Hand-over note: customer visit, hand-held camera stabiliser

The customer is a consumer camera-accessory brand with no factory. It wants a motorised three-axis stabiliser made under contract and sold under its name to wedding and event film-makers, who carry heavy cameras all day and often film at knee height. They expect 20,000 a year.

What they need:
- Cameras up to 4.5 kg and 150 mm wide, with the centre of mass 30 to 60 mm above the base.
- Pan and roll without a stop. Tilt from straight down to at least 150° up. 180°/s on each axis.
- 7.5 hours from standard 18650 cells, which users swap and charge elsewhere.
- At most 2.5 kg with cells and stand, without camera.
- It stands by itself on a level table while the camera is balanced, at most 400 mm tall with the head level and no camera.
- The camera's own screen stays in view from behind.
- Focus, recording and menus are worked without letting go. The live picture goes to a phone.
- Each axis can be locked for carrying. No loose cables outside.
- Dry outdoor use, 0 to 40 °C, with coarse dust.

It must fit the 1/4-20 thread in cameras, the 50 mm video dovetail with 60° flanks that users have on their tripods, small HDMI and micro USB on the camera side, and 1/4-20 accessories and supports.

The brand's shelf price leaves us a factory cost of 190 US dollars, packed. Tooling is paid from the first year's sales. They want a solid metal feel.

We have our own machining, plastics and assembly halls. Our regular suppliers cover sheet work, forgings, castings, profiles, springs, rubber, composites, turned parts, electronics, motors and finishing.

# The design

**What 4.5 kg asks for**

The camera weighs 44 N. Three cases size the structure: a small error of balance, which a motor must hold all day; the roll axis held level with the camera out at its end; and the whole unit lifted by its grip.

**Decisions**

1. **The grip goes behind, not below.** An upright grip with its controls needs about 165 mm. Under the pan motor it would replace a 92 mm post and raise the head from 362 to about 435 mm, over the 400 allowed. So a battery beam runs back from a short post and carries a sling grip at its end. Tipped 90° forward, it also hangs the camera about 235 mm below the hand, for knee height; whether a straight arm then reaches low enough has to be tried with users.

2. **The roll axis slopes 20°.** With a level axis the roll motor would sit behind the screen. Over 169 mm the slope drops it by 58 mm. Its clamp then ends about 10 mm above the camera's base. The clamp's lever hangs below, as on top it would end 10 mm higher.

3. **The tilt motor stands 133 mm to the right.** Its bell and clamp take 34 mm, which leaves 103 mm from the plate's middle. Half of a 150 mm camera takes 75, and the rest is room for balancing.

4. **The motors drive directly.** Gears would give a small motor enough torque, but their backlash would show in the picture. A 5 mm balance error takes 44 N × 5 mm = 0.22 N m. The 47 mm outer-rotor motors for roll and tilt give 0.25 N m continuously and 0.4 at peak. Pan gives 0.2 and 0.3. At 180°/s the back-EMF is only 0.133 N m/A × 3.14 rad/s = 0.4 V. Roll and tilt share their motor set, carrier, bell and shaft, for cost.

5. **The bearings are preloaded pairs.** Play of 0.01 mm in a pair would be 0.1 mm at the camera. Roll and tilt have two 12 × 24 × 6 angular-contact bearings, back to back. Their centres are 9.2 mm apart, and the 25° contact lines make that 17.6. The camera alone then puts 44 × 173 / 17.6 = 430 N on one, against 1,770 N static. The nut clamps the inner rings on a spacer, picked from lengths graded in 0.002 mm. In a carrier 80 K above room temperature the outer ring's seat grows about 0.018 mm more than the ring, so the press is 0.02.

6. **The shafts are hollow 42CrMo4.** The wires run inside. At the 11.6 mm relief beside the journal, 6.8 N m on 118 mm³ gives 58 MPa. The 2 mm flange is worse, at an estimated 105 MPa, still to be tested.

7. **Slip rings serve two axes only.** Pan and roll turn without end, so each has a five-way slip ring in its shaft: two ways for each pole and one for data. Tilt needs less than a turn. A twisting bundle and a metal stop at 93° down and 180° up cost less there.

8. **The camera balances on clamped rails.** Each 22 × 12 mm arm has V-grooves. A lever screw presses a gib into one, and the groove's closed ends keep the rail from leaving. Rail marks stand every 5 mm, about the error that the motors can hold. The upright slides 24 mm up and 34 down, which puts the camera's base 10 to 68 mm below the tilt axis.

9. **The arms are hollow aluminium castings.** Milling them from solid would take too long for the cost aim. Zinc would weigh more than twice as much. The wire channel is closed by a bonded 1.2 mm aluminium sheet, which makes the arm a box and hides the wires.

10. **Three cells in series.** The motor's 3.1 ohm needs 9.3 V for its 3 A peak, which two cells can't give. Three at 3.5 Ah hold 39 Wh; at 2.6 Ah they would hold 29, which allows only 3.8 W for 7.5 hours. They lie as a triangle in a beam 44 mm wide, under a cover that opens without tools.

11. **The grip locks on teeth.** Lifting by the grip puts about 11 N m on its hinge, so I take 22 for a jolt. A friction face of 20 mm radius would need about 5,500 N. Face teeth with 30° flanks need about 630 N, which an M6 thumb screw gives at 1 N m. The grip has four settings, leaning 14° to 44° back, between metal stops.

12. **The controls lie under both hands.** The grip carries keys, dial, display, trigger and zoom rocker. The focus wheel and a joystick are on the post, for the other hand. The video board, with HDMI and USB, rides under the camera, so no camera lead crosses an axis. A clip on the plate's left keeps the camera's two short leads from hanging loose. The video board's lid is plastic because the antenna lies behind it.

13. **A bolt locks each axis.** A red lever turns a crank, which moves a flat bolt by 2.8 mm, so that it catches in the facing part.

14. **The camera can't slide out.** The plate is clamped by a wedge. If its lever is left loose, a sprung pawl still holds the plate.

15. **Three folding legs.** The line between two feet passes about 72 mm from the pan axis. The camera's centre of mass lies 36 mm from it.

**Making**

- A380 die casting: shells, arms, bells, carriers, caps, grip core, legs and module case. Walls get draft, and the arms' pockets end in ramps because the die opens 25° off the motor's axis. Bearing seats are turned afterwards, and threads are tapped in jigs.
- Zinc die casting: levers, cranks, bolts, rosettes and the tilt stop, which are small and detailed.
- Extruded 6063, sawn, and milled or drilled where needed: plate, receiver, wedge, gibs and pawl.
- Moulded PC-ABS: grip shells, battery cover, cell tray, rail covers and lead clip. TPE skins; silicone keys.
- Turned steel: shafts, spacers, sockets and screws. The motor shafts' journals are ground.
- Stamped strip: channel covers and cell contacts.
- Bought: motor sets, bearings, slip rings, cells, joystick, switches, encoder, display and fasteners.
- Boards: one main, three alike for the motors, one in the grip and one under the camera.

**Assembly and service**

1. Build each motor on its carrier. Pick the spacer, tighten the nut and, for pan and roll, put the slip ring in from the flange.
2. Fill the left shell: wheel, main board, socket, joystick, cell tray and pan motor.
3. Bring the grip with its left elbow half, plug its lead in, and close the right shell with seven screws and one into the pan base. Add the right elbow half.
4. Fit cells, cover and tripod.
5. Finish each arm on the bench. From the base outward, plug its lead into the shaft before it, lay the arm on the bell and screw the cap down.
6. Build the camera stage on the cradle, clamp it to the tilt motor and slide in the plate.

For service, the rail covers peel off, the roll arm's after one screw is out, and a lead can be drawn through under the bonded sheets.

**Check against the brief**

- 4.5 kg: to be tested. The torque of a cool motor suffices if balanced within 5 mm (4.5 mm for pan when the post isn't upright). The clamps, the shafts' flanges and the arms' roots, estimated at 45 MPa, need a load test.
- 150 mm width, centre of mass at 30 to 60 mm: met.
- Endless pan: met if the lens ends within about 160 mm of the tilt axis; a longer one can meet the grip's head. Tilt: 93° down and 180° up, met if the lens ends within about 130 mm of the tilt axis; a longer one meets the pan clamp when it points down. The brief names no lens length, so the customer must be asked for the longest; beyond these limits the arms must grow, for which the 400 mm limit leaves little height.
- Endless roll: missed with a wide camera. The roll arm would meet the pan clamp, so the controller stops at 45° each way. With a narrow camera the arm slides in 30 mm and roll is endless. Set wide, it would come down to about 159 mm above the table at 90°, and the pan clamp's top is at 183, so the pan arm must carry the head at least 25 mm higher. Only 14 mm are left under 400, so the upright loses travel at its top; whether a light camera still balances has to be worked out.
- 180°/s: the voltage suffices at rated torque; acceleration to be tested.
- 7.5 hours: missed 5 mm off balance, where one motor takes (0.22 / 0.133)² × 3.1 = 8.5 W; else to be tested. The 3.5 Ah cells allow 5.2 W on average, and the live picture may take over a third of that. The grip's display shows each motor's current, for closer balance; how close has to be tested.
- 2.5 kg: met, 2.22 kg.
- 400 mm: met as modelled, 362 as set and 386 with the cradle right up. With the higher head it is at least 387 as set, still to be checked.
- Standing alone: met on a level table as set. With the pan slide right forward, the camera's centre of mass is about 79 mm out, past the 72 mm line between the feet. Whether the stabiliser's own weight still holds it, at every pan angle, has to be worked out; if not, the legs must be longer.
- Screen in view: missed in part. As set, the roll clamp's cap hides only the lowest 10 mm of the camera. With the centre of mass at 60 mm the cradle sits lower, and the cap hides up to about 32 mm; with the lever on top it would be 42. The roll axis must be steeper; how steep has to be worked out. Neither this nor the higher head is in the model below yet, and each of them holds up its release.
- Locks, dovetail, threads, HDMI and USB sockets: met. Cables: the stabiliser's own are hidden; the camera's short HDMI and USB leads stay outside, held by the clip on the plate. Focus, recording, menus and phone picture: to be tested with the cameras.
- 0 to 40 °C: to be tested. A carrier 80 K above room temperature could make its arm burn a hand, so each drive cuts its current by the temperature that a thermistor on its board reads; the limit has to be tested, as a warm motor may then hold less than 5 mm of balance error. Coarse dust: to be tested; the motors' bearings are sealed, but the housings have only narrow gaps.
- Solid metal feel: to be tested with users; body and arms are metal, but the grip's shells are plastic.
- 190 dollars and the tooling: not costed; pieces, moulds and assembly must be priced for 20,000 a year before release. Casting, shared motor pieces and common clamps serve the aim.

design.py (build123d, millimetres) builds the pieces and their assembly, and ends with product, the parts list, where each made piece names the folder of its shop programs. Its other words: bodies: what moves as one, the first standing still; joins: how the copies of a body hold; joints: a tree, each at 0 in the pose drawn; stops: copies that meet at the end of a range; loops: pins that close a linkage; springs: their two ends; cables: drawn only; order: each copy with the way it comes from, and how far; show: about six seconds of the product at work; yearly: how many are made in a year; spec: the ratings, loads, sizes and flows of such a product; drives: what moves each axis; tools: tool points with their payload. Part 1 of 5:

FILE: design.py
"""Three-axis camera stabiliser with a sling handle, on its folding tripod. x: the camera's right, y: forward, z: up."""
import math
from bisect import bisect
from collections import namedtuple
from functools import cache
from itertools import accumulate

from build123d import *


sin, cos, tan = (lambda a, f=f: f(math.radians(a)) for f in (math.sin, math.cos, math.tan))


def polar(r, angle):
    return r * cos(angle), r * sin(angle)


def corners(x, y):
    return [(x, y), (-x, y), (-x, -y), (x, -y)]


# ---- Axes
PAN_POSE, PAN_Z = 6, 142.5
PAN_LIFT = 6.5                          # the pan motor's bearings stand this much further apart
TILT_X, TILT_Y, TILT_Z = 133, 34, 319   # seat of the tilt stator
ROLL_RISE, ROLL_BACK = 20, 169          # slope of the roll axis; its stator's seat lies this far behind the tilt axis
TILT_DOWN, TILT_UP = 93, 180
ELBOW_Y, ELBOW_Z, HANDLE_LEAN = -166, 120.5, 24
STAGE_X = -4                            # middle of the camera plate

# ---- Threads and tooling
QUARTER = 6.35                          # 1/4-20 UNC
PITCH = {2: 0.4, 2.5: 0.45, 3: 0.5, 4: 0.7, 6: 1, QUARTER: 1.27}
TAP_DRILL = {2: 1.6, 2.5: 2.05, 3: 2.5, 4: 3.3, 6: 5, QUARTER: 5.1}
CLEAR = {2: 2.2, 2.5: 2.7, 3: 3.4, 4: 4.5, 6: 6.6}
SINK = {2: 4.6, 2.5: 5.7, 6: 13.6}      # countersinks for ISO 10642
DRAFT, PIN_PRESS = 1.5, 0.02             # a pressed pin's hole is reamed this much under size
SHUT_OFF = 4                            # the lean of an edge where the mould's halves shut on each other
SPRUE_D = 2.2                           # the pip that a sprue is cut from, on a hidden face

# ---- Tripod
HUB_BOTTOM, HUB_TOP, HUB_D, HUB_WAIST = 22, 50, 49, 37.5
HUB_WINDOW, HUB_WINDOW_DEEP = (17, 38), 0.8     # a recess round each leg's slot: wide, top
LEG_ANGLES, LEG_DROP = (-90, 30, 150), 9.5
PIVOT_R, PIVOT_Z, PIVOT_D, PIVOT_L = 11.5, 29, 3, 24
LEG_L, LEG_W, LEG_UNDER, LEG_CROWN, LEG_ARCH = 137, 21, 4.5, 6.3, 14.5
KNUCKLE_W, KNUCKLE_R, KNUCKLE_L, KNUCKLE_GAP = 11.3, 4, 9, 0.88
WAVE_T = 0.5                            # DIN 137 sheet; the waves, not drawn, span the gap at each knuckle and under each latch lever
GRIP_FROM, GRIP_TO, GRIP_W, GRIP_SUNK, GRIP_PROUD = 12, 134, 18, 0.7, 0.4
FOOT_FROM, STUD_L, STUD_OUT = 123, 19, 6.5

# ---- Motors
BELL_D, PAN_BELL_D, BELL_RIM, PAN_BELL_RIM, BELL_TOP, BELL_ROOF, HUB_ROOF = 50, 45, 0.5, 1.5, 20, 15.7, 14.6
ROTOR_Z, ROTOR_WALL, AIR_GAP = (3.8, 14.2), 2.4, 0.4
STACK_Z, COIL_OVER, SLOTS, POLES = (4, 14), 1.2, 24, 22
# Roll and tilt have two 71901 angular-contact bearings, back to back. Their lines of contact meet the axis 17.6 apart, so the rated camera
Motor = namedtuple("Motor", "rotor_d carrier_d bearing_d bearing_w lift longer")    # longer: the stack reaches so much lower
LARGE, SMALL = Motor(47, 27, 24, 6, 0, 0), Motor(41.6, 24, 21, 5, PAN_LIFT, 2)
# The inner rings slide on a ground journal, and the nut clamps them solid on a spacer. The spacers are ground in steps of 0.002, and
# each is picked to suit its carrier's shoulder, for 50 N of preload
BEARING_ID, JOURNAL_D, SPACER_PLAY, RING_PRESS, RING_SHOULDER = 12, 11.99, 0.1, 0.02, 1.25
CARRIER_Z, CARRIER_FLANGE_D, CARRIER_FLANGE_TOP = (-1, 14.2), 34, 2.5
CARRIER_SCREWS = [polar(14.5, a) for a in (45, 135, 225, 315)]
# The motor's plug passes the seat's middle, and its wires go through a slit into their own hole; carrier and board are notched for them
PHASE_HOLE, PHASE_HOLE_D, PHASE_SLIT, PHASE_NOTCH = polar(14, 0), 5, 2, 3.2
SHAFT_BORE, SHAFT_TAIL_D, SHAFT_PITCH, SHAFT_RELIEF = 8, 10, 0.75, (0.2, 1.6, 0.4)  # the relief's depth, length and radius
SHAFT_FLANGE_D, SHAFT_FLANGE_T, SHAFT_FILLET, FLANGE_SUNK = 25, 2, 0.6, 0.3         # the flange lies under the face that the arm slides on
SHAFT_SCREWS = [polar(9.75, a + 22.5) for a in range(0, 360, 45)]
NUT_AF, NUT_T, MAGNET_D, MAGNET_T, SHOULDER_D = 14, 3, 15, 3, 14.5                  # the shaft's shoulder is also its pilot in the bell
SEAT_T, SEAT_HOLE, PAD_H = 4, 19.5, 0.5                            # the plate that a carrier is screwed to
DRIVE_D, DRIVE_HOLE, DRIVE_T = 41, 17, 0.8
DRIVE_SCREWS, DRIVE_RESTS = [(0, 15.5), (0, -15.5)], [polar(18.6, a) for a in (35, 180, 325)]
SLIP_RING_Z, SLIP_SPINDLE_D, BRIDGE_Z, BRIDGE_T = (-6, 5), 4, -9, 1.6
SHAFT_SOCKET_Z, SHAFT_PLUG_Z, SHAFT_PLUG_D = (11.5, 17), (14, 19.5), 5.5   # the next arm's lead plugs into the shaft's mouth
CUP_Z, CUP_RIM = -7.4, 1.6
COVER_FLANGE, COVER_BACK, COVER_BOSS_D, COVER_WALL, TAIL_END = -8.8, -16, 30, 1.4, 51
COVER_SCREWS, PILLAR_D = [polar(19, a) for a in (0, 120, 240)], 5.4
TAIL_SCREWS = [(-r, y) for r in (30, 45) for y in (-8.3, 8.3)]
STOP_R, STOP_Z, STOP_RING_ID, STOP_LUG = 17.5, (0.6, 2.4), 42, 16  # the tilt stop's lug is this many degrees wide
COLLAR_TOP, COLLAR_UNDER, BASE_D, BASE_GROOVE, BASE_MID, BASE_KEY_X = 7.5, 3, 43, 1.8, -0.5, 21.2
# The shells clamp the pan base by the flanks of its V-groove: there each stops short of the seam, and their ridge is clear at its crest
CLAMP_GAP, CLAMP_FROM, RIDGE_PLAY = 0.25, (-45, 112), 0.3

# ---- Latches: a lever turns a crank, whose pin moves a flat bolt
CRANK_THROW, CRANK_PIN, CRANK_D, CRANK_FLAT, CRANK_DISC, CRANK_DISC_T, LATCH_SWING = 2, 2.5, 4, 3, 7, 1.7, 90
BOLT_T, NOSE_W, NOSE_R, LATCH_R = 2.2, 4, 27.4, 36                 # the square nose goes right through the bell's wall
PAN_LATCH_Z, PAN_BLOCK_OUT, PAN_BLOCK_W, PAN_BOLT_R, PAN_BOLT_W, PAN_NOSE_W = 11, 30, 16, 21, 9, 5
LATCH_HUB_D, LATCH_T, LATCH_L, WAVE_GAP = 8, 3.2, 10.5, 0.8          # working height of the wave washer

# ---- Arms and their clamps
ARM_W, ARM_T, ARM_EDGE, ARM_PLAY, TIP_R = 22, 12, 0.8, 0.25, 2.5
NECK_BACK, NECK_FLOOR, NECK_FROM, NECK_STEP, NECK_W = -13, -2.5, (22.8, 25.8), (44, 53), 12
NECK_BLEND, SEAT_RIB = (124, 30), 100   # where the neck's flank leaves the seat's rim, and its radius; degrees of the rib over the roll motor's root
CHANNEL_W, CHANNEL_DEEP, REBATE_W, REBATE_DEEP, WIRE_HOLE, WIRE_SLOT = 11.4, 7.5, 14.4, 1.3, 7, 2.8
SPAN_REBATE_W, SPAN_COVER_T = 18.4, 1.2  # a bonded sheet closes each arm's channel to a box
RAIL_REBATE, RAIL_SCREW = 1.2, 4.3      # from a rail's tip: its cover, and the screw of the roll rail's cover
PAN_POCKET, ROLL_POCKET = 2, 6.5        # likewise the slack pocket
RAIL_PAD_W, RAIL_PAD_DEEP = 8, 2.2
GATE_POCKET = (5, 0.6, 1.1)             # in the cradle's rebate, for the vestige of its cover's gate: long, wide, deep
GROOVE_H, GROOVE_DEEP, MARK_DEEP, TICK_W = 4.6, 1.8, 0.2, 1
GROOVE_WALLS, PAN_GROOVE_WALLS = (3, 3), (1.5, -1)   # between a rail's tip and its grooves; the pan rail's left groove runs out
CHEVRON_L, CHEVRON_POINT, CHEVRON_EDGE, FLANK_PANEL_END = 7, 2.5, 2.3, 54   # the last chevron runs on round the bend, to so far from the motor's axis
PAN_ARM_TIP, PAN_ARM_BEND, PAN_GROOVE_END = 34, 33, 50
ROLL_ARM_TIP, ROLL_ARM_KNEE, ROLL_ARM_CORNER, ROLL_GROOVE_END = 40, (68, 25), (97, 24), 52
CRADLE_TIP, CRADLE_BEND, CRADLE_GROOVE_END, FOOT_Z, FOOT_TIP, FOOT_GROOVE_END = 43, 26, 30, 241, 42, 44
CRADLE_PANEL_END = 45                   # below the tilt axis
ARM_PULL, ARM_RAMP = 25, 29            # the die opens this far off the motor's axis; pockets end in ramps
CAP_H, CAP_FLAT = 14.2, 18
CAP_SCREWS, SMALL_CAP_SCREWS = corners(14, 13), corners(14.5, 10.5)
GIB_L, GIB_T, GIB_PLAY = 12, 5, 0.4    # the gib can't leave the rail's groove
LEVER_HUB_D, LEVER_H, LEVER_L = 9.5, 8.5, 19

# ---- Body: post and battery beam
POST_D, POST_WALL, BLEND = 48, 2.5, 7
BEAM_W, BEAM_Z, BEAM_END, BEAM_WALL, BEAM_CORNERS = 44, (87, 140), -129, 2.9, (9, 12)
SOCKET_D, SOCKET_H = 24, 9
SOCKET_NECK, SOCKET_NECK_Z, SOCKET_HEAD, SOCKET_KEY = 14, (2.4, 6), 21, 3    # the shells' floor lies between two flanges
BODY_SCREWS = [(14.5, 61), (15, 128), (-29, 131), (-28, 93), (-122.5, 109)]   # (y, z), from the right
BODY_SCREW_SEAT, BODY_WEBS = 6, [(0, -1), (0, 0), (0, 0), (0, -1), (-1, 0)]
KEEL_SCREWS, KEEL_T = [(-55, 92.6), (-105, 92.6)], 2                         # these also clamp the cell tray
LUG_SCREWS, LUG_T, LUG_SCREW_SEAT = [(-135.5, 129), (-135.5, 105)], 6, 8     # lugs that carry the elbow
LUG_COUNTERBORE, LUG_BOSS_LEFT, LUG_BOSS_RIGHT = 8, 9.4, 10.4                # DIN 974 for M4, in the elbow's right half
LID_FRONT, LID_BACK, LID_EDGE, LID_SUNK, LID_PROUD, LID_LEDGE = -35, -120, 115.5, 1.5, 0.3, 3
HOOK_Y, HOOK_W, HOOK_Z = (-122.4, -120.3, -118.5), 12, 134                   # the cover's rear hook: tip, and the faces of its post
RIB_PANEL, RIBS, BEAD = (-115, -41, 119.5, 133), 3, (1.3, 0.35)              # a bead runs round the panel: wide, high
BELLY_PANEL, BELLY_PROUD = (-126.5, -36, 99), 0.5                            # the grip under the beam: from, to, upper edge
CATCH_Y, CATCH_TRAVEL, CATCH_FLOOR, CATCH_ROOF, CATCH_SPRING = -57, 3, 139.6, 138, (-74, -64)
CELL_D, CELL_L, CELL_Y, CELL_X, CELL_Z = 18.4, 65, -80, 9.4, (107.3, 123.5)  # 18650
TRAY_WALL, TRAY_RIM, TRAY_TOP, TRAY_GAP, CONTACT_T = 1.5, 116.5, 132, 3.5, 0.3
# The contact leaves are drawn unloaded: a cell presses each crown back by LEAF_PRESS, with about 3.5 N. Pushed on by LEAF_OVER, the cell
# meets a rib that stands in the leaf's slot, so a knock can't bend the leaf past its spring
LEAF_W, LEAF_PRESS, LEAF_OVER, LEAF_DROP, LEAF_SLOT, LEAF_RIB = 7, 0.95, 0.45, 1, (2.2, 5.2), 1.5
RIBBON_W, RIBBON_T = 10, 0.15                                                # lifts the lower cell
WHEEL_Z, WHEEL_X, WHEEL_D, WHEEL_L, RING_D, RING_L, TRIM_D, FACE_D = 85, -27, 46, 21, 54, 11, 42, 37
WHEEL_FLUTES, WHEEL_FLUTE = 72, (0.6, 0.25)                                  # round the wheel's rim: wide, deep
WHEEL_SEAT, WHEEL_BEARING, RING_GLUE = (-35, -25), (6, 13, 5), 0.03          # two 686
WASHER_D, WASHER_T, WASHER_SQUEEZE = (18, 11.5), 3, 0.6                      # felt that gives the wheel its drag
POWER_KEY, POWER_D, POWER_X, POWER_PROUD = (-14, 120), 9, -27.3, 1.2
POWER_RING, POWER_WEB, POWER_STEM = (7, 2.2), 0.45, 2.15                     # the key's foot ring, its web, and its stem's height over the board
PHONE_MOUNT, PHONE_X, ROSETTE_D, ROSETTE_T, ROSETTE_SCREW, ROSETTE_TEETH = (5, 131), -25.5, 19, 3.5, 6.5, 24
SPIGOT_D, SPIGOT_L = 8.6, 2.5                                                # locates a rosette, and lengthens its thread
STICK_Z, STICK_D, STICK_TIP, STICK_CAP_D = 65.5, 15, -37, 8.5
MAIN_X, MAIN_T, MAIN_SCREWS = -16.5, 1.6, [(5, 111), (-31, 104), (-31, 121)]
MAIN_OUTLINE = [(10, 76, 2), (10, 115, 2), (4, 127.5, 2), (-35, 127.5, 2), (-35, 99, 2), (-12, 99, 2), (-12, 76, 2)]

# ---- Elbow
ELBOW_W, ELBOW_SPAN, ELBOW_CHIN, ELBOW_WALL, EAR_D = 42, (89, 137.5), -160, 2.5, 45.6
EAR_IN, EAR_PILOT, HUB_RIM, ELBOW_SOCKET_Y = 14.8, 3.2, 3.5, -146
# A thumb screw on the right draws the hub's notches on to the left ear's teeth. Slackened, it lets the hub ride off them
LOCK_TEETH, TOOTH_R, TOOTH_W, TOOTH_H, TOOTH_FLANK, HUB_SHIFT = 36, 21.4, 2.5, 1.2, 30, 1.3
HANDLE_SWING, HUB_STOP, HUB_STOP_RIB, HUB_STOP_Z = (-10, 20), 40, 16, 8   # a block of the right ear between two ribs of the hub
TRUNNION_D, THUMB_D, THUMB_T, THUMB_L = 12, 24, 5, 35
HUB_BOSS = 5.5                          # half the length of the hub's boss; the left ear's nut reaches in beside it

# ---- Handle: rows of (along the grip, half width, front, rear, fullness of the rear and the front)
HANDLE_ROWS = [(-23, 20, -4, 27, (3.6, 3.5)), (6, 20, -4, 27, (3.6, 3.5)), (26, 19.5, -5, 27.2, (3.2, 3.2)),
               (55, 19, -6.8, 28, (3, 3)), (82, 19, -10.2, 28.8, (3, 3)), (91, 19, -11.5, 29, (3, 3)),
               (100, 19.3, -6.5, 29, (3.2, 3)), (108, 19.6, -7, 28, (3.6, 3)), (118, 20, -15, 25, (4.5, 3)),
               (130, 20, -16.5, 24, (4.5, 3)), (137, 20, -10.5, 23.5, (4.5, 3)),
               (145, 20, -6, 22.5, (4.5, 3.2)), (166, 20, -1, 20, (4.5, 3.5))]
HANDLE_SEAM, HANDLE_WALL, HEEL, CROWN, SKIN_T = 12, 2.2, 25, 12, 0.9
HEEL_SHORT = 2.8                        # under the hub the heel ends this far from the seam, clear of the elbow at the rear stop
REAR_SKIN, FRONT_SKIN = (15, 114, 16.5), (28, 89, 7.5)      # from, to, edge
SKIN_NOTCH, HEAD_BLEND = (99.2, 17.2), 5                    # the rear skin is cut back round the head: tip and half width, at the seam's level
SPINE, SPINE_W, SPINE_WALL, SPINE_END = (3, 17), 15, 3, 87  # an I-section, solid at the screws
GRIP_SCREWS, HEAD_SCREW = (40, 82), 156.5
PANEL_TOP, PANEL_AT, PANEL_TILT, WINDOW_T = 31.3, 123, 13, 1
WINDOW_END, WINDOW_SPRUE = 159.8, (157.5, -6)   # the window's sprue, and the shell's hole under it
DIAL_AT, DIAL_D, DIAL_WELL = 121.5, 18.6, 6
DIAL_SLOT = (112.4, 114.8, 3.4)         # for the encoder's plug: from, to, half width
PANEL_KEYS = [(147.5, 10, 5), (140, 10, 5), (132.5, 10, 5), (138, -9.5, 6.5)]            # along, across, diameter
GO_KEY, SIDE_KEYS, SIDE_KEY_Z, SIDE_KEY_D = (138.5, 0.6, 4.6, 8), (120.5, 129.5, 138.5), 18, 5.4
SIDE_PAD, SIDE_KEY_PROUD = 5.7, 1.4     # the oval's face, from the key board's edge
SIDE_NOTCH, SIDE_LIP = (6.6, 0.8), (1.6, 3.1)
DISPLAY = (144, 152, -12, 5)
KEY_BOARD_Z, KEY_BOARD_T, KEY_BOARD, KEY_BOARD_SCREWS = 15, 1, (103, 160, 14.4), [(107, 9), (107, -9)]
ROCKER, TRIGGER, SWITCH_SEAT = (131.5, 146.5, 5.5), (97, 107, 6), 2                      # from, to, half width

# ---- Camera stage: y from the tilt axis, z from the plate's underside
PLATE_W, PLATE_NECK, PLATE_T, PLATE_LAND, PLATE_Y = 50, 44, 10, 0.8, (-60, 37)   # 50 mm video dovetail (501 pattern), flanks at 60 degrees
PLATE_CHANNEL, PLATE_WEB, PLATE_SLOT, PLATE_TRAVEL = 32, 3.5, (-54, 18), (-13, 30)
PLATE_TICKS, PLATE_TICK_DEEP = range(-36, 33, 4), 0.15
RECEIVER_X, RECEIVER_L, RECEIVER_T, RAIL_H = (-36, 33), 46, 5, 5.6
WEDGE_L, WEDGE_X, WEDGE_TOE, LOCK_Z = 20, (21.5, 29.5), 1.6, 2                    # the plate's lock, on the left
WEDGE_CLOSE, WEDGE_OPEN = 1.8, 0.8                                                # its stroke each way, for narrow and wide plates
WEDGE_LEAD, WEDGE_PIN_Y, WEDGE_PIN = 35, 5.5, (2, 10)                             # its ends are mitred, and it slides on two pins
SAFETY_Y, SAFETY_Z, SAFETY_D, SAFETY_HEAD, SAFETY_TRAVEL = -18, -2.4, 2.5, (8.4, 3), 2.5   # the safety catch's button
PAWL_X, PAWL_W, PAWL_H, PAWL_BITE, SAFETY_SPRING_X = (-22, -16.2), 5, 2.2, 2, (-39, -29)
RISER_Y, RISER_W, RISER_L, RISER_H, RISER_SCREW_X, PAD_T, CAMERA_SCREW_OUT = -36, 47, 45, 14.2, 11.5, 0.8, 4.5
RISER_BACK = -54                        # the riser's second place, for a camera with a heavy lens
BRACKET_W, BRACKET_T, BRACKET_H, BRACKET_SCREW_X = 46, 8, 8, 10
SUPPORT_W, SUPPORT_T, SUPPORT_SLOT_X, SUPPORT_TRAVEL, SADDLE_Z, SADDLE_R = 74, 6, 18.7, 13, 15.5, 41
MODULE_L, MODULE_W, MODULE_H, MODULE_LID, MODULE_Y, MODULE_WALL = 96, 46, 12, 7.5, 5, 2
MODULE_LID_WALL = 1.8
MODULE_SCREWS = [(-30, 16), (-30, -16), (40, 16), (40, -16)]
MODULE_BOARD_Z, MODULE_BOARD_T, MODULE_BOARD_END = -9.6, 1.2, 46
HDMI_Y, USB_Y, LENS_PORT_Y, JACK_X = 9.5, -7.5, 6.5, 30.5                         # lens ports
PORT_WALL, PORT_HALF, TONGUE = 1.2, 14.7, 1                                       # each socket's mouth lies 1.2 under the outside, so a micro plug seats
PINHOLE = (-33, -15)
CORE_AT, CORE_SIZE = (9, -3), 30                                                  # the video core, under the board
ANTENNA_SOCKET, ANTENNA = (3.5, 16.5), (-42, -12, -5, 5)
PAYLOAD_X, PAYLOAD_UP = -10.5, 5        # where a balanced camera's centre of mass lies

# ---- Bought parts
HEADS = {"ISO10642": {2: (4.5, 1.24), 2.5: (5.6, 1.55), 6: (13.4, 3.72)}, "ISO4762": {2.5: (4.5, 2.5), 4: (7, 4)}, "ISO7045": {2: (4, 1.6)},
         "ISO7380": {3: (5.7, 1.65)}, "TAPPING": {2.2: (4.2, 1.8), 2.9: (5.5, 2.4)}}    # diameter, height
KEYS = {2: 1.3, 2.5: 1.5, 3: 2, 4: 2.5, 6: 4}
FLUSH = 0.05                            # a countersunk head lies this far under the face
INNER_RING = {LARGE.bearing_d: 16.2, SMALL.bearing_d: 14.9, WHEEL_BEARING[1]: 8.2}     # its outside, by that of the bearing
GROMMET_BORE, GROMMET_L, SLEEVE_BORE = 5, 5, 3.6    # slit sleeves that keep the wires off the metal, put in once the plug is through
SHORT_STUD, LONG_STUD = 16, 20          # of the clamp levers
STICK_BALL_Z, STICK_BALL_R, STICK_SWING = 24, 5.5, 12
TRIGGER_TRAVEL, ROCKER_SWING, ROCKER_PIVOT = 1, 6, -4
SPRING_D, SPRING_WIRE, SPRING_COILS, SPRING_FREE = 2.6, 0.3, 11, 14
SAFETY_SPRING_D, SAFETY_SPRING_WIRE, SAFETY_SPRING_COILS, SAFETY_SPRING_FREE = 3.4, 0.35, 9, 14

# ---- Plugs on the boards, in each board's x and y
BUS_CORE, PHASE_CORE, LOOP_DEEP, LOOP_R = 0.8, 0.9, 4.8, 4.2    # over the insulation of AWG 28 and AWG 26
LOOP_SPARE = 1.5                        # between a slack loop and the end of its pocket, at the end of the slide
DRIVE_PLUGS = {"in": (-16.3, 0), "out": polar(14.2, 43)}
MOTOR_PLUG_R, MOTOR_PLUG_AT, MOTOR_PLUG_ROOM = 14, -26, 0.4     # its mouth faces the notch; the cover is eased over it
MAIN_PLUGS = {"cells": (-27, 112.2), "taps": (-25.2, 121), "bus": (-3, 121.5), "handle": (-20, 103), "joystick": (-1, 79)}
KEY_PLUGS = {"main": (116, 8), "trigger": (114, -3), "rocker": (139, 0), "dial": (113, 0)}


# ---- Sketching helpers
Bore = namedtuple("Bore", "kind at way d depth sink", defaults=[0])  # kind: drill, ream, tap (blind) or tap through
UP, DOWN = (0, 0, 1), (0, 0, -1)
ON_BASE = (Align.CENTER, Align.CENTER, Align.MIN)


def path(points, plane=Plane.XY, closed=False):
    """Lines through points (u, v); a third number rounds that corner."""
    at = [Vector(p[0], p[1]) for p in points]
    stops = []
    for k, p in enumerate(points):
        if len(p) < 3:
            stops.append([at[k]])
            continue
        a, b = (at[k - 1] - at[k]).normalized(), (at[(k + 1) % len(at)] - at[k]).normalized()
        half = a.get_angle(b) / 2
        stops.append([at[k] + a * (p[2] / tan(half)), at[k] + (a + b).normalized() * (p[2] / sin(half) - p[2]), at[k] + b * (p[2] / tan(half))])
    stops = [[plane.from_local_coords(q) for q in stop] for stop in stops]
    edges = []
    for k, stop in enumerate(stops):
        edges += [Edge.make_three_point_arc(*stop)] if len(stop) == 3 else []
        following = stops[(k + 1) % len(stops)][0]
        if (closed or k + 1 < len(stops)) and (following - stop[-1]).length > 1e-6:
            edges.append(Edge.make_line(stop[-1], following))
    return edges


def shape(points, plane=Plane.XY):
    """A face with that outline, looking along the plane's normal."""
    turn = sum(a[0] * b[1] - a[1] * b[0] for a, b in zip(points, [*points[1:], points[0]]))
    return Face(Wire(path(points if turn > 0 else points[::-1], plane, True)))


def panel(u0, u1, v0, v1, r=0, plane=Plane.XY):
    return shape([(u, v, r)[:3 if r else 2] for u, v in ((u0, v0), (u1, v0), (u1, v1), (u0, v1))], plane)


def both_sides(half):
    """An outline from its half at u >= 0."""
    return [*half, *((-p[0], *p[1:]) for p in half[::-1] if p[0])]


def level(z):
    return Plane.XY.offset(z)


def prism(face, length, draft=0):
    """The face drawn out along its normal, or against it; with draft it narrows as it goes."""
    face = face if length > 0 else -face
    way = face.normal_at() * abs(length)
    return Solid.extrude_taper(face, way, draft) if draft else Solid.extrude(face, way)


def across(points, half):
    """An outline in x and z, drawn out to both sides along y."""
    return prism(shape(points, Plane.XZ.offset(-half)), 2 * half)


def turned(points, at=Location()):
    """An outline in radius and z, revolved."""
    return at * Solid.revolve(shape(points, Plane.XZ), 360, Axis.Z)


def peg(at, way, d, length, draft=0):
    plane = Plane(at, z_dir=way)
    return Solid.make_cone(d / 2, d / 2 - length * tan(draft), length, plane) if draft else Solid.make_cylinder(d / 2, length, plane)


def fused(solids):
    return solids[0].fuse(*solids[1:]) if len(solids) > 1 else solids[0]


def facing(at, way, x=None):
    return (Plane(at, x_dir=x, z_dir=way) if x else Plane(at, z_dir=way)).location


def sunk(at, way, thread, depth):
    return Bore("drill", at, way, CLEAR[thread], depth, SINK[thread])


def drill(bores):
    """Cuts the holes into the piece being built. Threads stand at their major diameter; blind ones keep the tap drill's lead."""
    cutters = []
    for b in bores:
        r = b.d / 2
        mouth = [(0, -0.3), (b.sink / 2, -0.3), (b.sink / 2, 0), (r, b.sink / 2 - r)] if b.sink else [(0, -0.3), (r, -0.3)]
        foot = [(r, b.depth), (0, b.depth)]
        if b.kind == "tap":
            core, deep = TAP_DRILL[b.d] / 2, b.depth + 2 * PITCH[b.d]
            foot = [(r, b.depth), (core, b.depth), (core, deep), (0, deep + 0.6 * core)]
        cutters.append(turned(mouth + foot, facing(b.at, b.way)))
    add(cutters, mode=Mode.SUBTRACT)


def drilled(casting, bores):
    with BuildPart() as piece:
        add(casting)
        drill(bores)
    return piece.part


# ---- Frames. A motor's z points to its output from the stator's seat; arms slide along its y.
HEAD = Rot(0, 0, PAN_POSE)
ROLL_PLANE = HEAD * Pos(0, TILT_Y, TILT_Z) * Rot(ROLL_RISE, 0, 0)
PAN_SEAT = Pos(0, 0, PAN_Z)
PAN = HEAD * PAN_SEAT * Pos(0, 0, PAN_LIFT)
ROLL = ROLL_PLANE * facing((0, -ROLL_BACK, 0), (0, 1, 0), UP)
TILT_SEAT = ROLL_PLANE * facing((TILT_X, 0, 0), (-1, 0, 0), (0, 1, 0))
TILT = HEAD * facing((TILT_X, TILT_Y, TILT_Z), (-1, 0, 0), (0, 1, 0))
HANDLE = Pos(0, ELBOW_Y, ELBOW_Z) * Rot(HANDLE_LEAN, 0, 0) * facing((0, 0, 0), (0, -1, 0), UP)  # x along the grip, y to the left, z to the rear


# ---- Tripod
LEGS = [Rot(0, 0, a) * Pos(PIVOT_R, 0, PIVOT_Z) * Rot(0, LEG_DROP, 0) for a in LEG_ANGLES]
HUB_BORES = [Bore("tap", (0, 0, HUB_TOP), DOWN, QUARTER, STUD_L - STUD_OUT + 2),
             *(Bore("ream", tuple((leg * Pos(0, 16.5, 0)).position), tuple((leg * Pos(0, -1, 0)).position - leg.position), PIVOT_D - PIN_PRESS, 33)
               for leg in LEGS)]
LEG_BORES = [Bore("drill", (0, KNUCKLE_W / 2, 0), (0, -1, 0), PIVOT_D + 0.1, KNUCKLE_W + 1)]


@cache
def hub_casting():
    rim, waist = HUB_D / 2, HUB_WAIST / 2
    with BuildPart() as hub:
        add(turned([(0, HUB_BOTTOM), (waist, HUB_BOTTOM, 2.5), (waist + 1, HUB_TOP - 9, 8), (rim, HUB_TOP - 3.5),
                    (rim - 0.1, HUB_TOP - 1), (rim - 1, HUB_TOP), (0, HUB_TOP)]))
        # Dish round the stud's boss, three cores between the legs, and one under the stud
        add(turned([(5.8, HUB_TOP + 1), (6.2, HUB_TOP - 11.5, 1), (waist - 3, HUB_TOP - 11.5, 2), (rim - 3.5, HUB_TOP - 2), (rim - 3.4, HUB_TOP + 1)]),
            mode=Mode.SUBTRACT)
        # Six ribs, on which the socket stands
        rib = prism(panel(5, waist - 2.6, -0.8, 0.8, 0, level(HUB_TOP)), -12, -1.5)
        add([Rot(0, 0, a + side) * rib for a in LEG_ANGLES for side in (30, -30)])
        add([peg((*polar(11.6, a + 60), HUB_TOP - 10), DOWN, 7, 15, 2.5) for a in LEG_ANGLES], mode=Mode.SUBTRACT)
        add([peg((0, 0, HUB_BOTTOM), UP, 9, 10, 3), peg((0, 0, HUB_TOP), DOWN, 4.7, STUD_L - STUD_OUT + 2.5, 2.5)], mode=Mode.SUBTRACT)
        # A slot for each leg: its roof stops the leg when spread, its back wall when folded
        for angle, leg in zip(LEG_ANGLES, LEGS):
            slot = prism(panel(PIVOT_R - LEG_UNDER, 30, -KNUCKLE_W / 2 - KNUCKLE_GAP, KNUCKLE_W / 2 + KNUCKLE_GAP, 0, level(HUB_BOTTOM)), 14, 1)
            add((Rot(0, 0, angle) * slot) & (leg * Solid.make_box(60, 30, 30, Plane((-20, -15, LEG_UNDER - 30)))), mode=Mode.SUBTRACT)
        (wide, top), floor = HUB_WINDOW, waist - HUB_WINDOW_DEEP
        window = prism(shape(both_sides([(wide / 2 + 0.4, HUB_BOTTOM - 1), (wide / 2, top, 2.5)]), Plane.YZ.offset(10)), 20)
        window -= turned([(0, HUB_BOTTOM - 1), (floor, HUB_BOTTOM - 1), (floor + 1, HUB_TOP - 9), (0, HUB_TOP - 9)], Rot(0, 0, 180))
        add([Rot(0, 0, a) * window for a in LEG_ANGLES], mode=Mode.SUBTRACT)
    return hub.part


def make_tripod_hub():
    return drilled(hub_casting(), HUB_BORES)


def leg_arch(lift):
    return peg((-10, 0, LEG_CROWN - LEG_ARCH), (1, 0, 0), 2 * (LEG_ARCH + lift), LEG_L + 20)


def grip_plan(play):
    return prism(panel(GRIP_FROM + play, GRIP_TO - play, play - GRIP_W / 2, GRIP_W / 2 - play, 4), 10)


def leg_channel(play=0):
    return prism(panel(KNUCKLE_L + 2.5 + play, LEG_L - 3 - play, play - 6.2, 6.2 - play, 2, level(-LEG_UNDER)), 7, 3)


@cache
def leg_casting():
    plan = panel(KNUCKLE_L, LEG_L, -LEG_W / 2, LEG_W / 2, 2.5)
    knuckle = panel(-KNUCKLE_R - 1, KNUCKLE_L + 2, -KNUCKLE_W / 2, KNUCKLE_W / 2)
    side = [(-KNUCKLE_R, -KNUCKLE_R, 3.9), (0, -KNUCKLE_R), (5, -LEG_UNDER), (12, -LEG_UNDER), (12, LEG_UNDER),
            (5, LEG_UNDER), (0, KNUCKLE_R), (-KNUCKLE_R, KNUCKLE_R, 3.9)]
    with BuildPart() as leg:
        add(prism(plan, LEG_CROWN + 1, 3) & leg_arch(0))
        # The flanks lean in, so that the three legs fold to one round grip
        add(prism(plan, -LEG_UNDER, 3) & prism(shape(both_sides([(LEG_W / 2 + 1, 2), (LEG_W / 2 - 2.25, -LEG_UNDER)]), Plane.YZ), LEG_L + 1))
        add((prism(knuckle, 6, 1) + prism(knuckle, -6, 1)) & across(side, KNUCKLE_W))
        add(grip_plan(0) - leg_arch(-GRIP_SUNK), mode=Mode.SUBTRACT)
        add([leg_channel(), prism(panel(-1.5, KNUCKLE_L + 5, -2.3, 2.3, 1, level(-LEG_UNDER)), 6.3, 3)], mode=Mode.SUBTRACT)
    return leg.part


def make_leg():
    return drilled(leg_casting(), LEG_BORES)


def make_leg_grip():
    with BuildPart() as grip:
        add(leg_arch(GRIP_PROUD) & grip_plan(0.1))
        add(leg_arch(-GRIP_SUNK), mode=Mode.SUBTRACT)
    return grip.part


def make_leg_foot():
    floor = lambda x: (x * sin(LEG_DROP) - PIVOT_Z) / cos(LEG_DROP)
    with BuildPart() as foot:
        loft([panel(FOOT_FROM, LEG_L - 0.5, -7.8, 7.8, 2, level(-LEG_UNDER)), panel(FOOT_FROM + 2, LEG_L - 1, -4, 4, 2, level(-9.5))])
        add(across([(FOOT_FROM - 1, floor(FOOT_FROM - 1)), (LEG_L, floor(LEG_L)), (LEG_L, -12), (FOOT_FROM - 1, -12)], 9), mode=Mode.SUBTRACT)
        add(prism(panel(FOOT_FROM + 1, LEG_L - 3.05, -6.15, 6.15, 2, level(-LEG_UNDER)), 2.5, 3))  # plug in the leg's channel
    return foot.part


# ---- Motors
SHAFT_END = CARRIER_Z[0] - NUT_T - MAGNET_T
DRIVE_Z = -SEAT_T - PAD_H
FLANGE_TOP = BELL_TOP - FLANGE_SUNK
FLANGE_SEAT = FLANGE_TOP - SHAFT_FLANGE_T
BOLT_TRAVEL = 2 * CRANK_THROW * sin(LATCH_SWING / 2)
PHASE_SLIT_END = PHASE_HOLE[0] - PHASE_HOLE_D / 2 + 1.3
NOTCH_R = NOSE_R - NOSE_W / 2 - BOLT_TRAVEL - 0.3    # just inside the nose of a shut bolt
CARRIER_BORES = [Bore("tap through", (*p, CARRIER_Z[0]), UP, 2.5, 4) for p in CARRIER_SCREWS]
SEAT_BORES = [*(sunk((*p, -SEAT_T), UP, 2.5, 4) for p in CARRIER_SCREWS), Bore("drill", (*PHASE_HOLE, -SEAT_T), UP, PHASE_HOLE_D, 4),
              *(Bore("tap through", (*p, DRIVE_Z), UP, 2, SEAT_T + PAD_H + 0.2) for p in DRIVE_SCREWS)]
COVER_BORES = [*(sunk((*p, COVER_FLANGE), UP, 2.5, 5.3) for p in COVER_SCREWS), *(sunk((*p, COVER_BACK), UP, 2, 3.5) for p in TAIL_SCREWS),
               Bore("drill", (-LATCH_R, 0, COVER_BACK), UP, CRANK_D + 0.2, 4)]
BASE_BORES = [Bore("tap through", (BASE_KEY_X, 0, BASE_MID), (-1, 0, 0), 2.5, 4.5)]


def shaft_bores(lift=0):
    return [sunk((*p, FLANGE_TOP + lift), DOWN, 2, SHAFT_FLANGE_T + 0.5) for p in SHAFT_SCREWS]


def bell_bores(screws):
    return [*(Bore("tap through", (*p, BELL_TOP), DOWN, 2.5, 4.8) for p in screws),
            *(Bore("tap through", (*p, FLANGE_SEAT), DOWN, 2, 3.4) for p in SHAFT_SCREWS)]


PAN_LATCH_BORES = [Bore("drill", (0, -PAN_BLOCK_OUT, PAN_LATCH_Z), (0, 1, 0), CRANK_D + 0.2, 6)]


def carrier_outline(motor):
    low, top, stack, wide = CARRIER_Z[0], CARRIER_Z[1] + motor.lift, STACK_Z[0] + motor.lift - motor.longer, motor.bearing_w
    tube, flange, seat = motor.carrier_d / 2 - 0.02, CARRIER_FLANGE_D / 2 - 0.02, (motor.bearing_d - RING_PRESS) / 2
    bore = motor.bearing_d / 2 - RING_SHOULDER
    outside = [(flange - 0.3, low), (flange, low + 0.3), (flange, CARRIER_FLANGE_TOP), (tube + 0.7, CARRIER_FLANGE_TOP),
               (tube + 0.7, stack), (tube, stack), (tube, top - 0.3), (tube - 0.3, top)]
    inside = [(seat + 0.3, top), (seat, top - 0.3), (seat, top - wide), (bore, top - wide),
              (bore, low + wide), (seat, low + wide), (seat, low + 0.3), (seat + 0.3, low)]
    return outside, inside


def carrier_notch(motor):
    return prism(panel(motor.carrier_d / 2 + 0.7, CARRIER_FLANGE_D, -PHASE_NOTCH / 2, PHASE_NOTCH / 2, 1, level(CARRIER_FLANGE_TOP)), -5, -3)


def make_carrier(motor=LARGE):
    outside, inside = carrier_outline(motor)
    with BuildPart() as carrier:
        add(turned(outside + inside))
        add(carrier_notch(motor), mode=Mode.SUBTRACT)
        drill(CARRIER_BORES)
    return carrier.part


def make_pan_carrier():
    return make_carrier(SMALL)


def spacer_length(motor):
    return CARRIER_Z[1] + motor.lift - CARRIER_Z[0] - 2 * motor.bearing_w


def make_spacer(motor=LARGE):
    return make_ring(SHOULDER_D, BEARING_ID + SPACER_PLAY, spacer_length(motor))


def make_pan_spacer():
    return make_spacer(SMALL)


def bell_inside(motor, rim):
    """From the rim up: the seat of the magnet ring and its shoulder, the roof, the hub and its bore."""
    seat, hub, bore, ease = motor.rotor_d / 2 + 0.02, motor.carrier_d / 2 + 0.4, SHOULDER_D / 2 + 0.01, SHAFT_FILLET + 0.1
    return [(seat + 0.3, rim), (seat, rim + 0.3), (seat, ROTOR_Z[1]), (seat - 1, ROTOR_Z[1]), (seat - 1, BELL_ROOF), (hub + 0.8, BELL_ROOF),
            (hub, HUB_ROOF), (bore, HUB_ROOF), (bore, FLANGE_SEAT - ease), (bore + ease, FLANGE_SEAT)]


def bell_outside(d, rim):
    top, recess = d / 2 - (BELL_TOP - rim) * tan(0.8), SHAFT_FLANGE_D / 2 + 0.2
    return [(recess, FLANGE_SEAT), (recess, BELL_TOP), (top - 0.4, BELL_TOP), (top, BELL_TOP - 0.4), (d / 2, rim)]


def bell_notches(inner=LARGE.rotor_d / 2 - 2, high=2.8):
    """Where the bolt goes in: with the roll arm level, and with the camera level on the sloping roll arm."""
    return [Rot(0, 0, a) * prism(panel(inner, BELL_D / 2 + 1, -NOSE_W / 2 - 0.15, NOSE_W / 2 + 0.15, 0, level(BELL_RIM)), high, 1)
            for a in (180, 180 - ROLL_RISE)]


def make_bell():
    with BuildPart() as bell:
        add(turned(bell_inside(LARGE, BELL_RIM) + bell_outside(BELL_D, BELL_RIM)))
        add(bell_notches(), mode=Mode.SUBTRACT)
        drill(bell_bores(CAP_SCREWS))
    return bell.part


def sector(points, middle, angle):
    return Rot(0, 0, middle - angle / 2) * Solid.revolve(shape(points, Plane.XZ), angle, Axis.Z)


STOP_ARC = 360 - TILT_DOWN - TILT_UP - STOP_LUG
STOP_LUG_AT = (TILT_UP - TILT_DOWN) / 2 - ROLL_RISE
UNDER_COILS = STACK_Z[0] - COIL_OVER - 0.2


def stop_block():
    """On the tilt motor's seat, over the arm's neck: the lug meets one of its ends at each end of the range."""
    top, foot = UNDER_COILS, STOP_RING_ID / 2 - 0.3
    return sector([(STOP_R - 0.35, 0), (STOP_R - 0.25, top), (foot - top * tan(ARM_RAMP), top), (foot, 0)], 180, STOP_ARC)


def make_stop_ring():
    """Lies under the tilt motor's magnet ring."""
    (low, lug), inner, outer = STOP_Z, STOP_RING_ID / 2, LARGE.rotor_d / 2
    with BuildPart() as ring:
        add(turned([(inner + 0.05, low), (outer - 0.03, low), (outer, lug), (outer - 0.03, ROTOR_Z[0]), (inner + 0.05, ROTOR_Z[0]), (inner, lug)]))
        add(sector([(STOP_R + 0.05, low), (inner + 1, low), (inner + 1, lug), (STOP_R, lug)], STOP_LUG_AT, STOP_LUG))
        add(bell_notches(NOTCH_R, ROTOR_Z[0]), mode=Mode.SUBTRACT)
    return ring.part


def pan_latch_block():
    half = PAN_BLOCK_W / 2
    plan = both_sides([(half + 1.5, -19.5), (half + 1.5, -25), (half, -25.8), (half, -PAN_BLOCK_OUT, 1.5)])
    return prism(shape(plan, level(PAN_BELL_RIM)), BELL_TOP - PAN_BELL_RIM - 1, 0.8) - peg((0, 0, 0), UP, PAN_BELL_D - 2, BELL_TOP)


def pan_latch_pocket():
    out = PAN_BOLT_R + BOLT_T + CRANK_DISC_T + 0.3
    return prism(panel(-PAN_BOLT_W / 2 - 0.3, PAN_BOLT_W / 2 + 0.3, -out, -18, 0, level(PAN_BELL_RIM)), BELL_ROOF - PAN_BELL_RIM, 0.8)


def make_pan_bell():
    with BuildPart() as bell:
        add(turned(bell_inside(SMALL, PAN_BELL_RIM) + bell_outside(PAN_BELL_D, PAN_BELL_RIM)))
        add(pan_latch_block())
        add(pan_latch_pocket(), mode=Mode.SUBTRACT)
        drill(bell_bores(SMALL_CAP_SCREWS) + PAN_LATCH_BORES)
    return bell.part


def shaft_outline(lift):
    """From the tail: thread, journal and its relief, shoulder, flange."""
    tail, seat, boss, flange = SHAFT_TAIL_D / 2 - 0.03, JOURNAL_D / 2, SHOULDER_D / 2, SHAFT_FLANGE_D / 2
    nut, shoulder, (deep, long, radius) = CARRIER_Z[0] - NUT_T, CARRIER_Z[1] + lift, SHAFT_RELIEF
    return [(tail - 0.3, SHAFT_END), (tail, SHAFT_END + 0.3), (tail, nut), (seat - 0.5, nut), (seat, nut + 0.5),
            (seat, shoulder - long), (seat - deep, shoulder - long / 2), (seat - deep, shoulder, radius), (boss - 0.2, shoulder), (boss, shoulder + 0.2),
            (boss, FLANGE_SEAT + lift, SHAFT_FILLET), (flange, FLANGE_SEAT + lift), (flange, FLANGE_TOP + lift)]


def make_motor_shaft(lift=0):
    bore, top = SHAFT_BORE / 2, FLANGE_TOP + lift
    with BuildPart() as shaft:
        add(turned([*shaft_outline(lift), (bore + 0.5, top), (bore, top - 0.5), (bore, SHAFT_END)]))
        drill(shaft_bores(lift))
    return shaft.part


def make_pan_motor_shaft():
    return make_motor_shaft(PAN_LIFT)


def make_ring(outer, inner, height):
    with BuildPart() as ring:
        with BuildSketch():
            Circle(outer / 2)
            Circle(inner / 2, mode=Mode.SUBTRACT)
        extrude(amount=height)
    return ring.part


def board_pads():
    return [peg((*p, -SEAT_T), DOWN, d, PAD_H, 35) for d, spots in ((5.6, DRIVE_SCREWS), (3.2, DRIVE_RESTS)) for p in spots]


def carrier_seat():
    flange = CARRIER_FLANGE_D / 2
    return turned([(0, -SEAT_T - 0.5), (SEAT_HOLE / 2, -SEAT_T - 0.5), (SEAT_HOLE / 2, CARRIER_Z[0]), (flange, CARRIER_Z[0]), (flange, 0.1), (0, 0.1)])


def phase_slit(draft=0):
    return prism(panel(SEAT_HOLE / 2 - 3, PHASE_SLIT_END, -PHASE_SLIT / 2, PHASE_SLIT / 2, 0.99, level(-SEAT_T)), SEAT_T, -draft)


def base_flank(r, side):
    """The point at this radius on the V-groove's upper (1) or lower (-1) flank."""
    return r, BASE_MID + side * (2.8 - (BASE_D / 2 - r) * 1.2 / BASE_GROOVE)


def base_rim():
    """The V-groove by which the body's shells hold the pan base."""
    r, root = BASE_D / 2, BASE_D / 2 - BASE_GROOVE
    return [(r, -SEAT_T), base_flank(r, -1), base_flank(root, -1), base_flank(root, 1), base_flank(r, 1), (POST_D / 2, COLLAR_UNDER)]


def shell_ridge():
    """Bears on the groove's flanks alone."""
    r, crest = BASE_D / 2, BASE_D / 2 - BASE_GROOVE + RIDGE_PLAY
    return [(r, -SEAT_T - 1), (r + RIDGE_PLAY, -SEAT_T - 0.3), base_flank(r + RIDGE_PLAY, -1), base_flank(crest, -1), base_flank(crest, 1),
            base_flank(r - RIDGE_PLAY, 1), (POST_D / 2, COLLAR_UNDER - RIDGE_PLAY)]

def base_key(play=0):
    """Fills the groove at the screw, and keeps the base from turning"""
    return prism(panel(-3 - play, 3 + play, BASE_MID - 2.8 - play, BASE_MID + 2.8 + play, 0, Plane.YZ.offset(BASE_KEY_X - 2.2)), 2.2, 1)


@cache
def pan_base_casting():
    rim = POST_D / 2
    with BuildPart() as base:
        add(turned([(0, -SEAT_T), *base_rim(), (rim - 0.7, COLLAR_TOP - 0.6), (rim - 1.4, COLLAR_TOP),
                    (19.6, COLLAR_TOP), (CARRIER_FLANGE_D / 2 + 0.6, 0), (0, 0)]))
        add(prism(shape(both_sides([(6.5, -22), (6.5, -28, 1.5)]), level(COLLAR_UNDER)), COLLAR_TOP - COLLAR_UNDER, 2))  # catch of the pan latch
        add(prism(panel(-PAN_NOSE_W / 2 - 0.15, PAN_NOSE_W / 2 + 0.15, -PAN_BOLT_R - BOLT_T - 0.6, -17.5, 0, level(COLLAR_TOP)),
                  PAN_LIFT + PAN_BELL_RIM - BOLT_TRAVEL - COLLAR_TOP, 1), mode=Mode.SUBTRACT)
        add([*board_pads(), base_key()])
    return base.part


def make_pan_base():
    with BuildPart() as base:
        add(pan_base_casting())
        add([carrier_seat(), phase_slit(1.5)], mode=Mode.SUBTRACT)
        drill(SEAT_BORES + BASE_BORES)
    return base.part


def cover_parting():
    return [(40, CUP_Z), (-NECK_FROM[0] + 0.15, CUP_Z), (-NECK_FROM[1] + 0.15, NECK_BACK), (-TAIL_END - 20, NECK_BACK)]


@cache
def motor_cover_casting():
    rim, boss, wall = BELL_D / 2, COVER_BOSS_D / 2, COVER_WALL
    tail = shape([(-8, ARM_W / 2 + 0.2), (3 - TAIL_END, ARM_W / 2 + 0.2, 2), (-TAIL_END - 0.8, 0, 16),
                  (3 - TAIL_END, -ARM_W / 2 - 0.2, 2), (-8, -ARM_W / 2 - 0.2)], level(CUP_Z))
    with BuildPart() as cover:
        add(turned([(0, CUP_Z), (rim, CUP_Z), (rim - 0.05, CUP_Z - 0.6), (rim - 1.2, COVER_FLANGE),
                    (boss + 0.3, COVER_FLANGE, 0.5), (boss, COVER_BACK, 1.5), (0, COVER_BACK)]))
        add(prism(tail, COVER_BACK - CUP_Z, 1))
        add(across([*cover_parting()[1:], (-TAIL_END - 20, 0), (-NECK_FROM[0] + 0.15, 0)], ARM_W), mode=Mode.SUBTRACT)
        # Room for the wires, their way into the arm's neck, room for the motor's plug, and the pillars that stand on the seat
        add(turned([(0, CUP_Z), (boss - 0.9, CUP_Z), (boss - wall, COVER_BACK + wall, 1), (0, COVER_BACK + wall)]), mode=Mode.SUBTRACT)
        add(prism(panel(-NECK_FROM[1] - 3, -8, -NECK_W / 2, NECK_W / 2, 0, level(CUP_Z)), NECK_BACK - CUP_Z, 2), mode=Mode.SUBTRACT)
        add(Rot(0, 0, -MOTOR_PLUG_AT) * prism(panel(boss - 5, MOTOR_PLUG_R + 4.8, -3.9, 3.6, 1, level(CUP_Z)), -MOTOR_PLUG_ROOM, 10), mode=Mode.SUBTRACT)
        add([peg((*p, CUP_Z), UP, PILLAR_D, -SEAT_T - CUP_Z, 3) for p in COVER_SCREWS])
    return cover.part


def make_motor_cover():
    return drilled(motor_cover_casting(), COVER_BORES)


BRIDGE_FOOT = DRIVE_Z - DRIVE_T
BRIDGE_BORES = [sunk((*p, BRIDGE_FOOT - BRIDGE_T), UP, 2, BRIDGE_T + 0.3) for p in DRIVE_SCREWS]


def bridge_side():
    return both_sides([(19, BRIDGE_FOOT), (10.6, BRIDGE_FOOT), (9.6, BRIDGE_Z + 1.3)])


def make_wire_bridge():
    """Stands on the drive board's screws, and holds the slip ring's spindle still"""
    back = both_sides([(19, BRIDGE_FOOT - BRIDGE_T), (11.7, BRIDGE_FOOT - BRIDGE_T), (10.7, BRIDGE_Z)])
    with BuildPart() as bridge:
        extrude(shape([*bridge_side(), *back[::-1]], Plane.YZ.offset(-5)), 10)
        add(prism(shape([(2.8, 18.6, 2), (-2.8, 18.6, 2), (-4.2, 0, 20), (-2.8, -18.6, 2), (2.8, -18.6, 2), (4.2, 0, 20)], level(BRIDGE_FOOT)), -6, 1),
            mode=Mode.INTERSECT)
        add([peg((0, 0, 0), DOWN, SLIP_SPINDLE_D, 20), prism(panel(-6, 0, -1.2, 1.2), -20)], mode=Mode.SUBTRACT)  # open to one side, for the wires
        drill(BRIDGE_BORES)
    return bridge.part


def make_drive_board():
    with BuildPart() as board:
        with BuildSketch():
            Circle(DRIVE_D / 2)
            Circle(DRIVE_HOLE / 2, mode=Mode.SUBTRACT)
            with Locations(*COVER_SCREWS):
                Circle(PILLAR_D / 2 + 0.15, mode=Mode.SUBTRACT)
            with Locations(*DRIVE_SCREWS):
                Circle(CLEAR[2] / 2, mode=Mode.SUBTRACT)
            add(panel(PHASE_HOLE[0] - 2, DRIVE_D / 2, -PHASE_NOTCH / 2, PHASE_NOTCH / 2, 1), mode=Mode.SUBTRACT)
        extrude(amount=DRIVE_T)
    return board.part


# ---- Latches. A crank stands on its disc's face at z = 0; its pin points down, at 45 degrees when the latch is open.
CRANK_L = NECK_FLOOR - BOLT_T - 0.1 - COVER_BACK + WAVE_GAP
PAN_CRANK_L = PAN_BLOCK_OUT - PAN_BOLT_R - BOLT_T - 0.1 + WAVE_GAP
CRANK_KEY = 1.5


def flat_spindle(z, height, play=0):
    """A D-section, flat toward -x."""
    return peg((0, 0, z), UP, CRANK_D + play, height) & Solid.make_box(6, 6, height, Plane((CRANK_D / 2 - CRANK_FLAT - 0.5 - play / 2, -3, z)))


@cache
def crank_casting(length, collar=CRANK_DISC_T):
    with BuildPart() as crank:
        add(peg((0, 0, 0), UP, CRANK_DISC, CRANK_DISC_T, 2))
        add(peg((0, 0, 0), UP, CRANK_D + 1.6, collar, 1))
        add(peg((0, 0, collar), UP, CRANK_D + 0.1, length - collar, 0.6))
        add(flat_spindle(length, CRANK_KEY))
        add(peg((CRANK_THROW, 0, 0), DOWN, CRANK_PIN, BOLT_T - 0.2))
    return crank.part


def crank_bores(length):
    return [Bore("tap", (0, 0, length + CRANK_KEY), DOWN, 2, 4)]


def long_crank_casting():
    return crank_casting(CRANK_L, NECK_FLOOR - BOLT_T - 0.1 - NECK_BACK)


def make_crank():
    return drilled(long_crank_casting(), crank_bores(CRANK_L))


def make_pan_crank():
    return drilled(crank_casting(PAN_CRANK_L), crank_bores(PAN_CRANK_L))


LATCH_BORES = [sunk((0, 0, LATCH_T), DOWN, 2, LATCH_T)]


@cache
def latch_lever_casting():
    with BuildPart() as lever:
        add(peg((0, 0, 0), UP, LATCH_HUB_D, LATCH_T, 3))
        add(prism(shape([(-1, 3.1), (-1, -3.1), (-LATCH_L, -1.8, 1), (-LATCH_L, 1.8, 1)]), LATCH_T - 0.4, 3))
        add(flat_spindle(0, CRANK_KEY + 0.1, 0.1), mode=Mode.SUBTRACT)
    return lever.part


def make_latch_lever():
    return drilled(latch_lever_casting(), LATCH_BORES)


def bolt_plate(plan):
    """The yoke's slot lies at the origin, across the bolt."""
    with BuildPart() as bolt:
        extrude(shape(plan), BOLT_T)
        with BuildSketch():
            SlotOverall(2 * CRANK_THROW + CRANK_PIN + 0.3, CRANK_PIN + 0.1, rotation=90)
        extrude(amount=BOLT_T, mode=Mode.SUBTRACT)
    return bolt.part


def make_bolt():
    nose = LATCH_R + BOLT_TRAVEL / 2 - NOSE_R
    with BuildPart() as bolt:
        add(bolt_plate([(-3.4, -5.1, 1), (nose + 2.2, -5.1, 1), (nose + 2.2, 5.1, 1), (-3.4, 5.1, 1)]))
        add(prism(panel(nose - NOSE_W / 2, nose + NOSE_W / 2, -NOSE_W / 2, NOSE_W / 2, 0.8, level(BOLT_T)), 2.8 - NECK_FLOOR, 0.6))
    return bolt.part


def make_pan_bolt():
    slot, w, n = PAN_LATCH_Z + BOLT_TRAVEL / 2, PAN_BOLT_W / 2, PAN_NOSE_W / 2
    end = slot - PAN_BELL_RIM
    half = [(slot - BELL_ROOF, w, 0.6), (end - 3, w, 0.6), (end - 3, n), (end - 0.5, n), (end, n - 0.5)]
    return bolt_plate([*half, *((p[0], -p[1], *p[2:]) for p in half[::-1])])


# ---- Arms. Each lies in x and z, along the line of its outer face; a rail's x runs from its clamp toward the bend.
PAN_KNEE = (PAN_Z + PAN_LIFT + BELL_TOP - TILT_Z + (ROLL_BACK - NECK_BACK) * sin(ROLL_RISE)) / cos(ROLL_RISE)
PAN_RAIL = ROLL.inverse() * PAN * Pos(0, 0, BELL_TOP) * Rot(0, 0, -90)
ROLL_RAIL = TILT_SEAT.inverse() * ROLL * Pos(0, 0, BELL_TOP) * Rot(0, 0, 90)
CRADLE = HEAD * Pos(0, TILT_Y, 0)
CRADLE_RAIL = CRADLE.inverse() * TILT * Pos(0, 0, BELL_TOP) * Rot(0, 0, 90)
FOOT_RAIL = Pos(STAGE_X, 0, FOOT_Z)


def on_rail(rail, x, z=0):
    spot = (rail * Pos(x, 0, z)).position
    return spot.X, spot.Z


PAN_LINE = [(-NECK_STEP[0], NECK_BACK), (PAN_KNEE, NECK_BACK, PAN_ARM_BEND), on_rail(PAN_RAIL, -PAN_ARM_TIP)]
ROLL_LINE = [(-NECK_STEP[0], NECK_BACK), (-ROLL_ARM_KNEE[0], NECK_BACK, ROLL_ARM_KNEE[1]),
             (*on_rail(ROLL_RAIL, ROLL_ARM_CORNER[0]), ROLL_ARM_CORNER[1]), on_rail(ROLL_RAIL, -ROLL_ARM_TIP)]
CRADLE_LINE = [on_rail(CRADLE_RAIL, -CRADLE_TIP), (TILT_X - BELL_TOP, FOOT_Z, CRADLE_BEND), on_rail(FOOT_RAIL, -FOOT_TIP)]

Rail = namedtuple("Rail", "frame tip end chevrons walls", defaults=[(), GROOVE_WALLS])
Arm = namedtuple("Arm", "line rail pocket")
ARMS = {"pan": Arm(PAN_LINE, Rail(PAN_RAIL, PAN_ARM_TIP, PAN_GROOVE_END, (55, 66, 77), PAN_GROOVE_WALLS), PAN_POCKET),
        "roll": Arm(ROLL_LINE, Rail(ROLL_RAIL, ROLL_ARM_TIP, ROLL_GROOVE_END, (54, 65, 77)), ROLL_POCKET)}
UPRIGHT, FOOT = Rail(CRADLE_RAIL, CRADLE_TIP, CRADLE_GROOVE_END), Rail(FOOT_RAIL, FOOT_TIP, FOOT_GROOVE_END, (51, 64, 77))


def rail_travel(rail):
    """Toward the bend, until the gib meets an end of its groove."""
    return GIB_L / 2 - rail.end, rail.tip - rail.walls[0] - GIB_L / 2


def along(line, half):
    """A section, given by its half (y, depth from the outer face), carried along an arm's line."""
    parts = []
    for edge in path(line, Plane.XZ):
        way = edge.tangent_at(0)
        inward = Vector(0, 1, 0).cross(way)
        face = shape(both_sides(half), Plane(edge.position_at(0), x_dir=(0, 1, 0), z_dir=Vector(0, 1, 0).cross(inward)))
        if edge.geom_type == GeomType.LINE:
            parts.append(Solid.extrude(face, way * edge.length))
        else:
            parts.append(Solid.revolve(face, math.degrees(edge.length / edge.radius), Axis(edge.arc_center, way.cross(edge.arc_center - edge.position_at(0)))))
    return parts[0].fuse(*parts[1:]).clean()


def arm_bar(line):
    w, e = ARM_W / 2, ARM_EDGE
    return along(line, [(w - e, 0), (w, e), (w, ARM_T - e), (w - e, ARM_T)])


def trough(line, width, deep, inner):
    """A channel with draft, open to the inner or the outer face."""
    mouth, floor, over = (ARM_T + 4, ARM_T - deep, 4) if inner else (-0.5, deep, 0.5)
    return along(line, [(width / 2 + over * tan(3), mouth), (width / 2 - deep * tan(3), floor)])


def rail_grooves(rail):
    """V-grooves, whose ends stop the gib."""
    grooves = []
    for side, wall in zip((1, -1), rail.walls):
        vee = [(side * ARM_W / 2, ARM_T / 2 + GROOVE_H / 2), (side * (ARM_W / 2 - GROOVE_DEEP), ARM_T / 2 + 0.5),
               (side * (ARM_W / 2 - GROOVE_DEEP), ARM_T / 2 - 0.5), (side * ARM_W / 2, ARM_T / 2 - GROOVE_H / 2)]
        grooves.append(rail.frame * prism(shape(vee, Plane.YZ.offset(wall - rail.tip)), rail.end + rail.tip - wall))
    return grooves
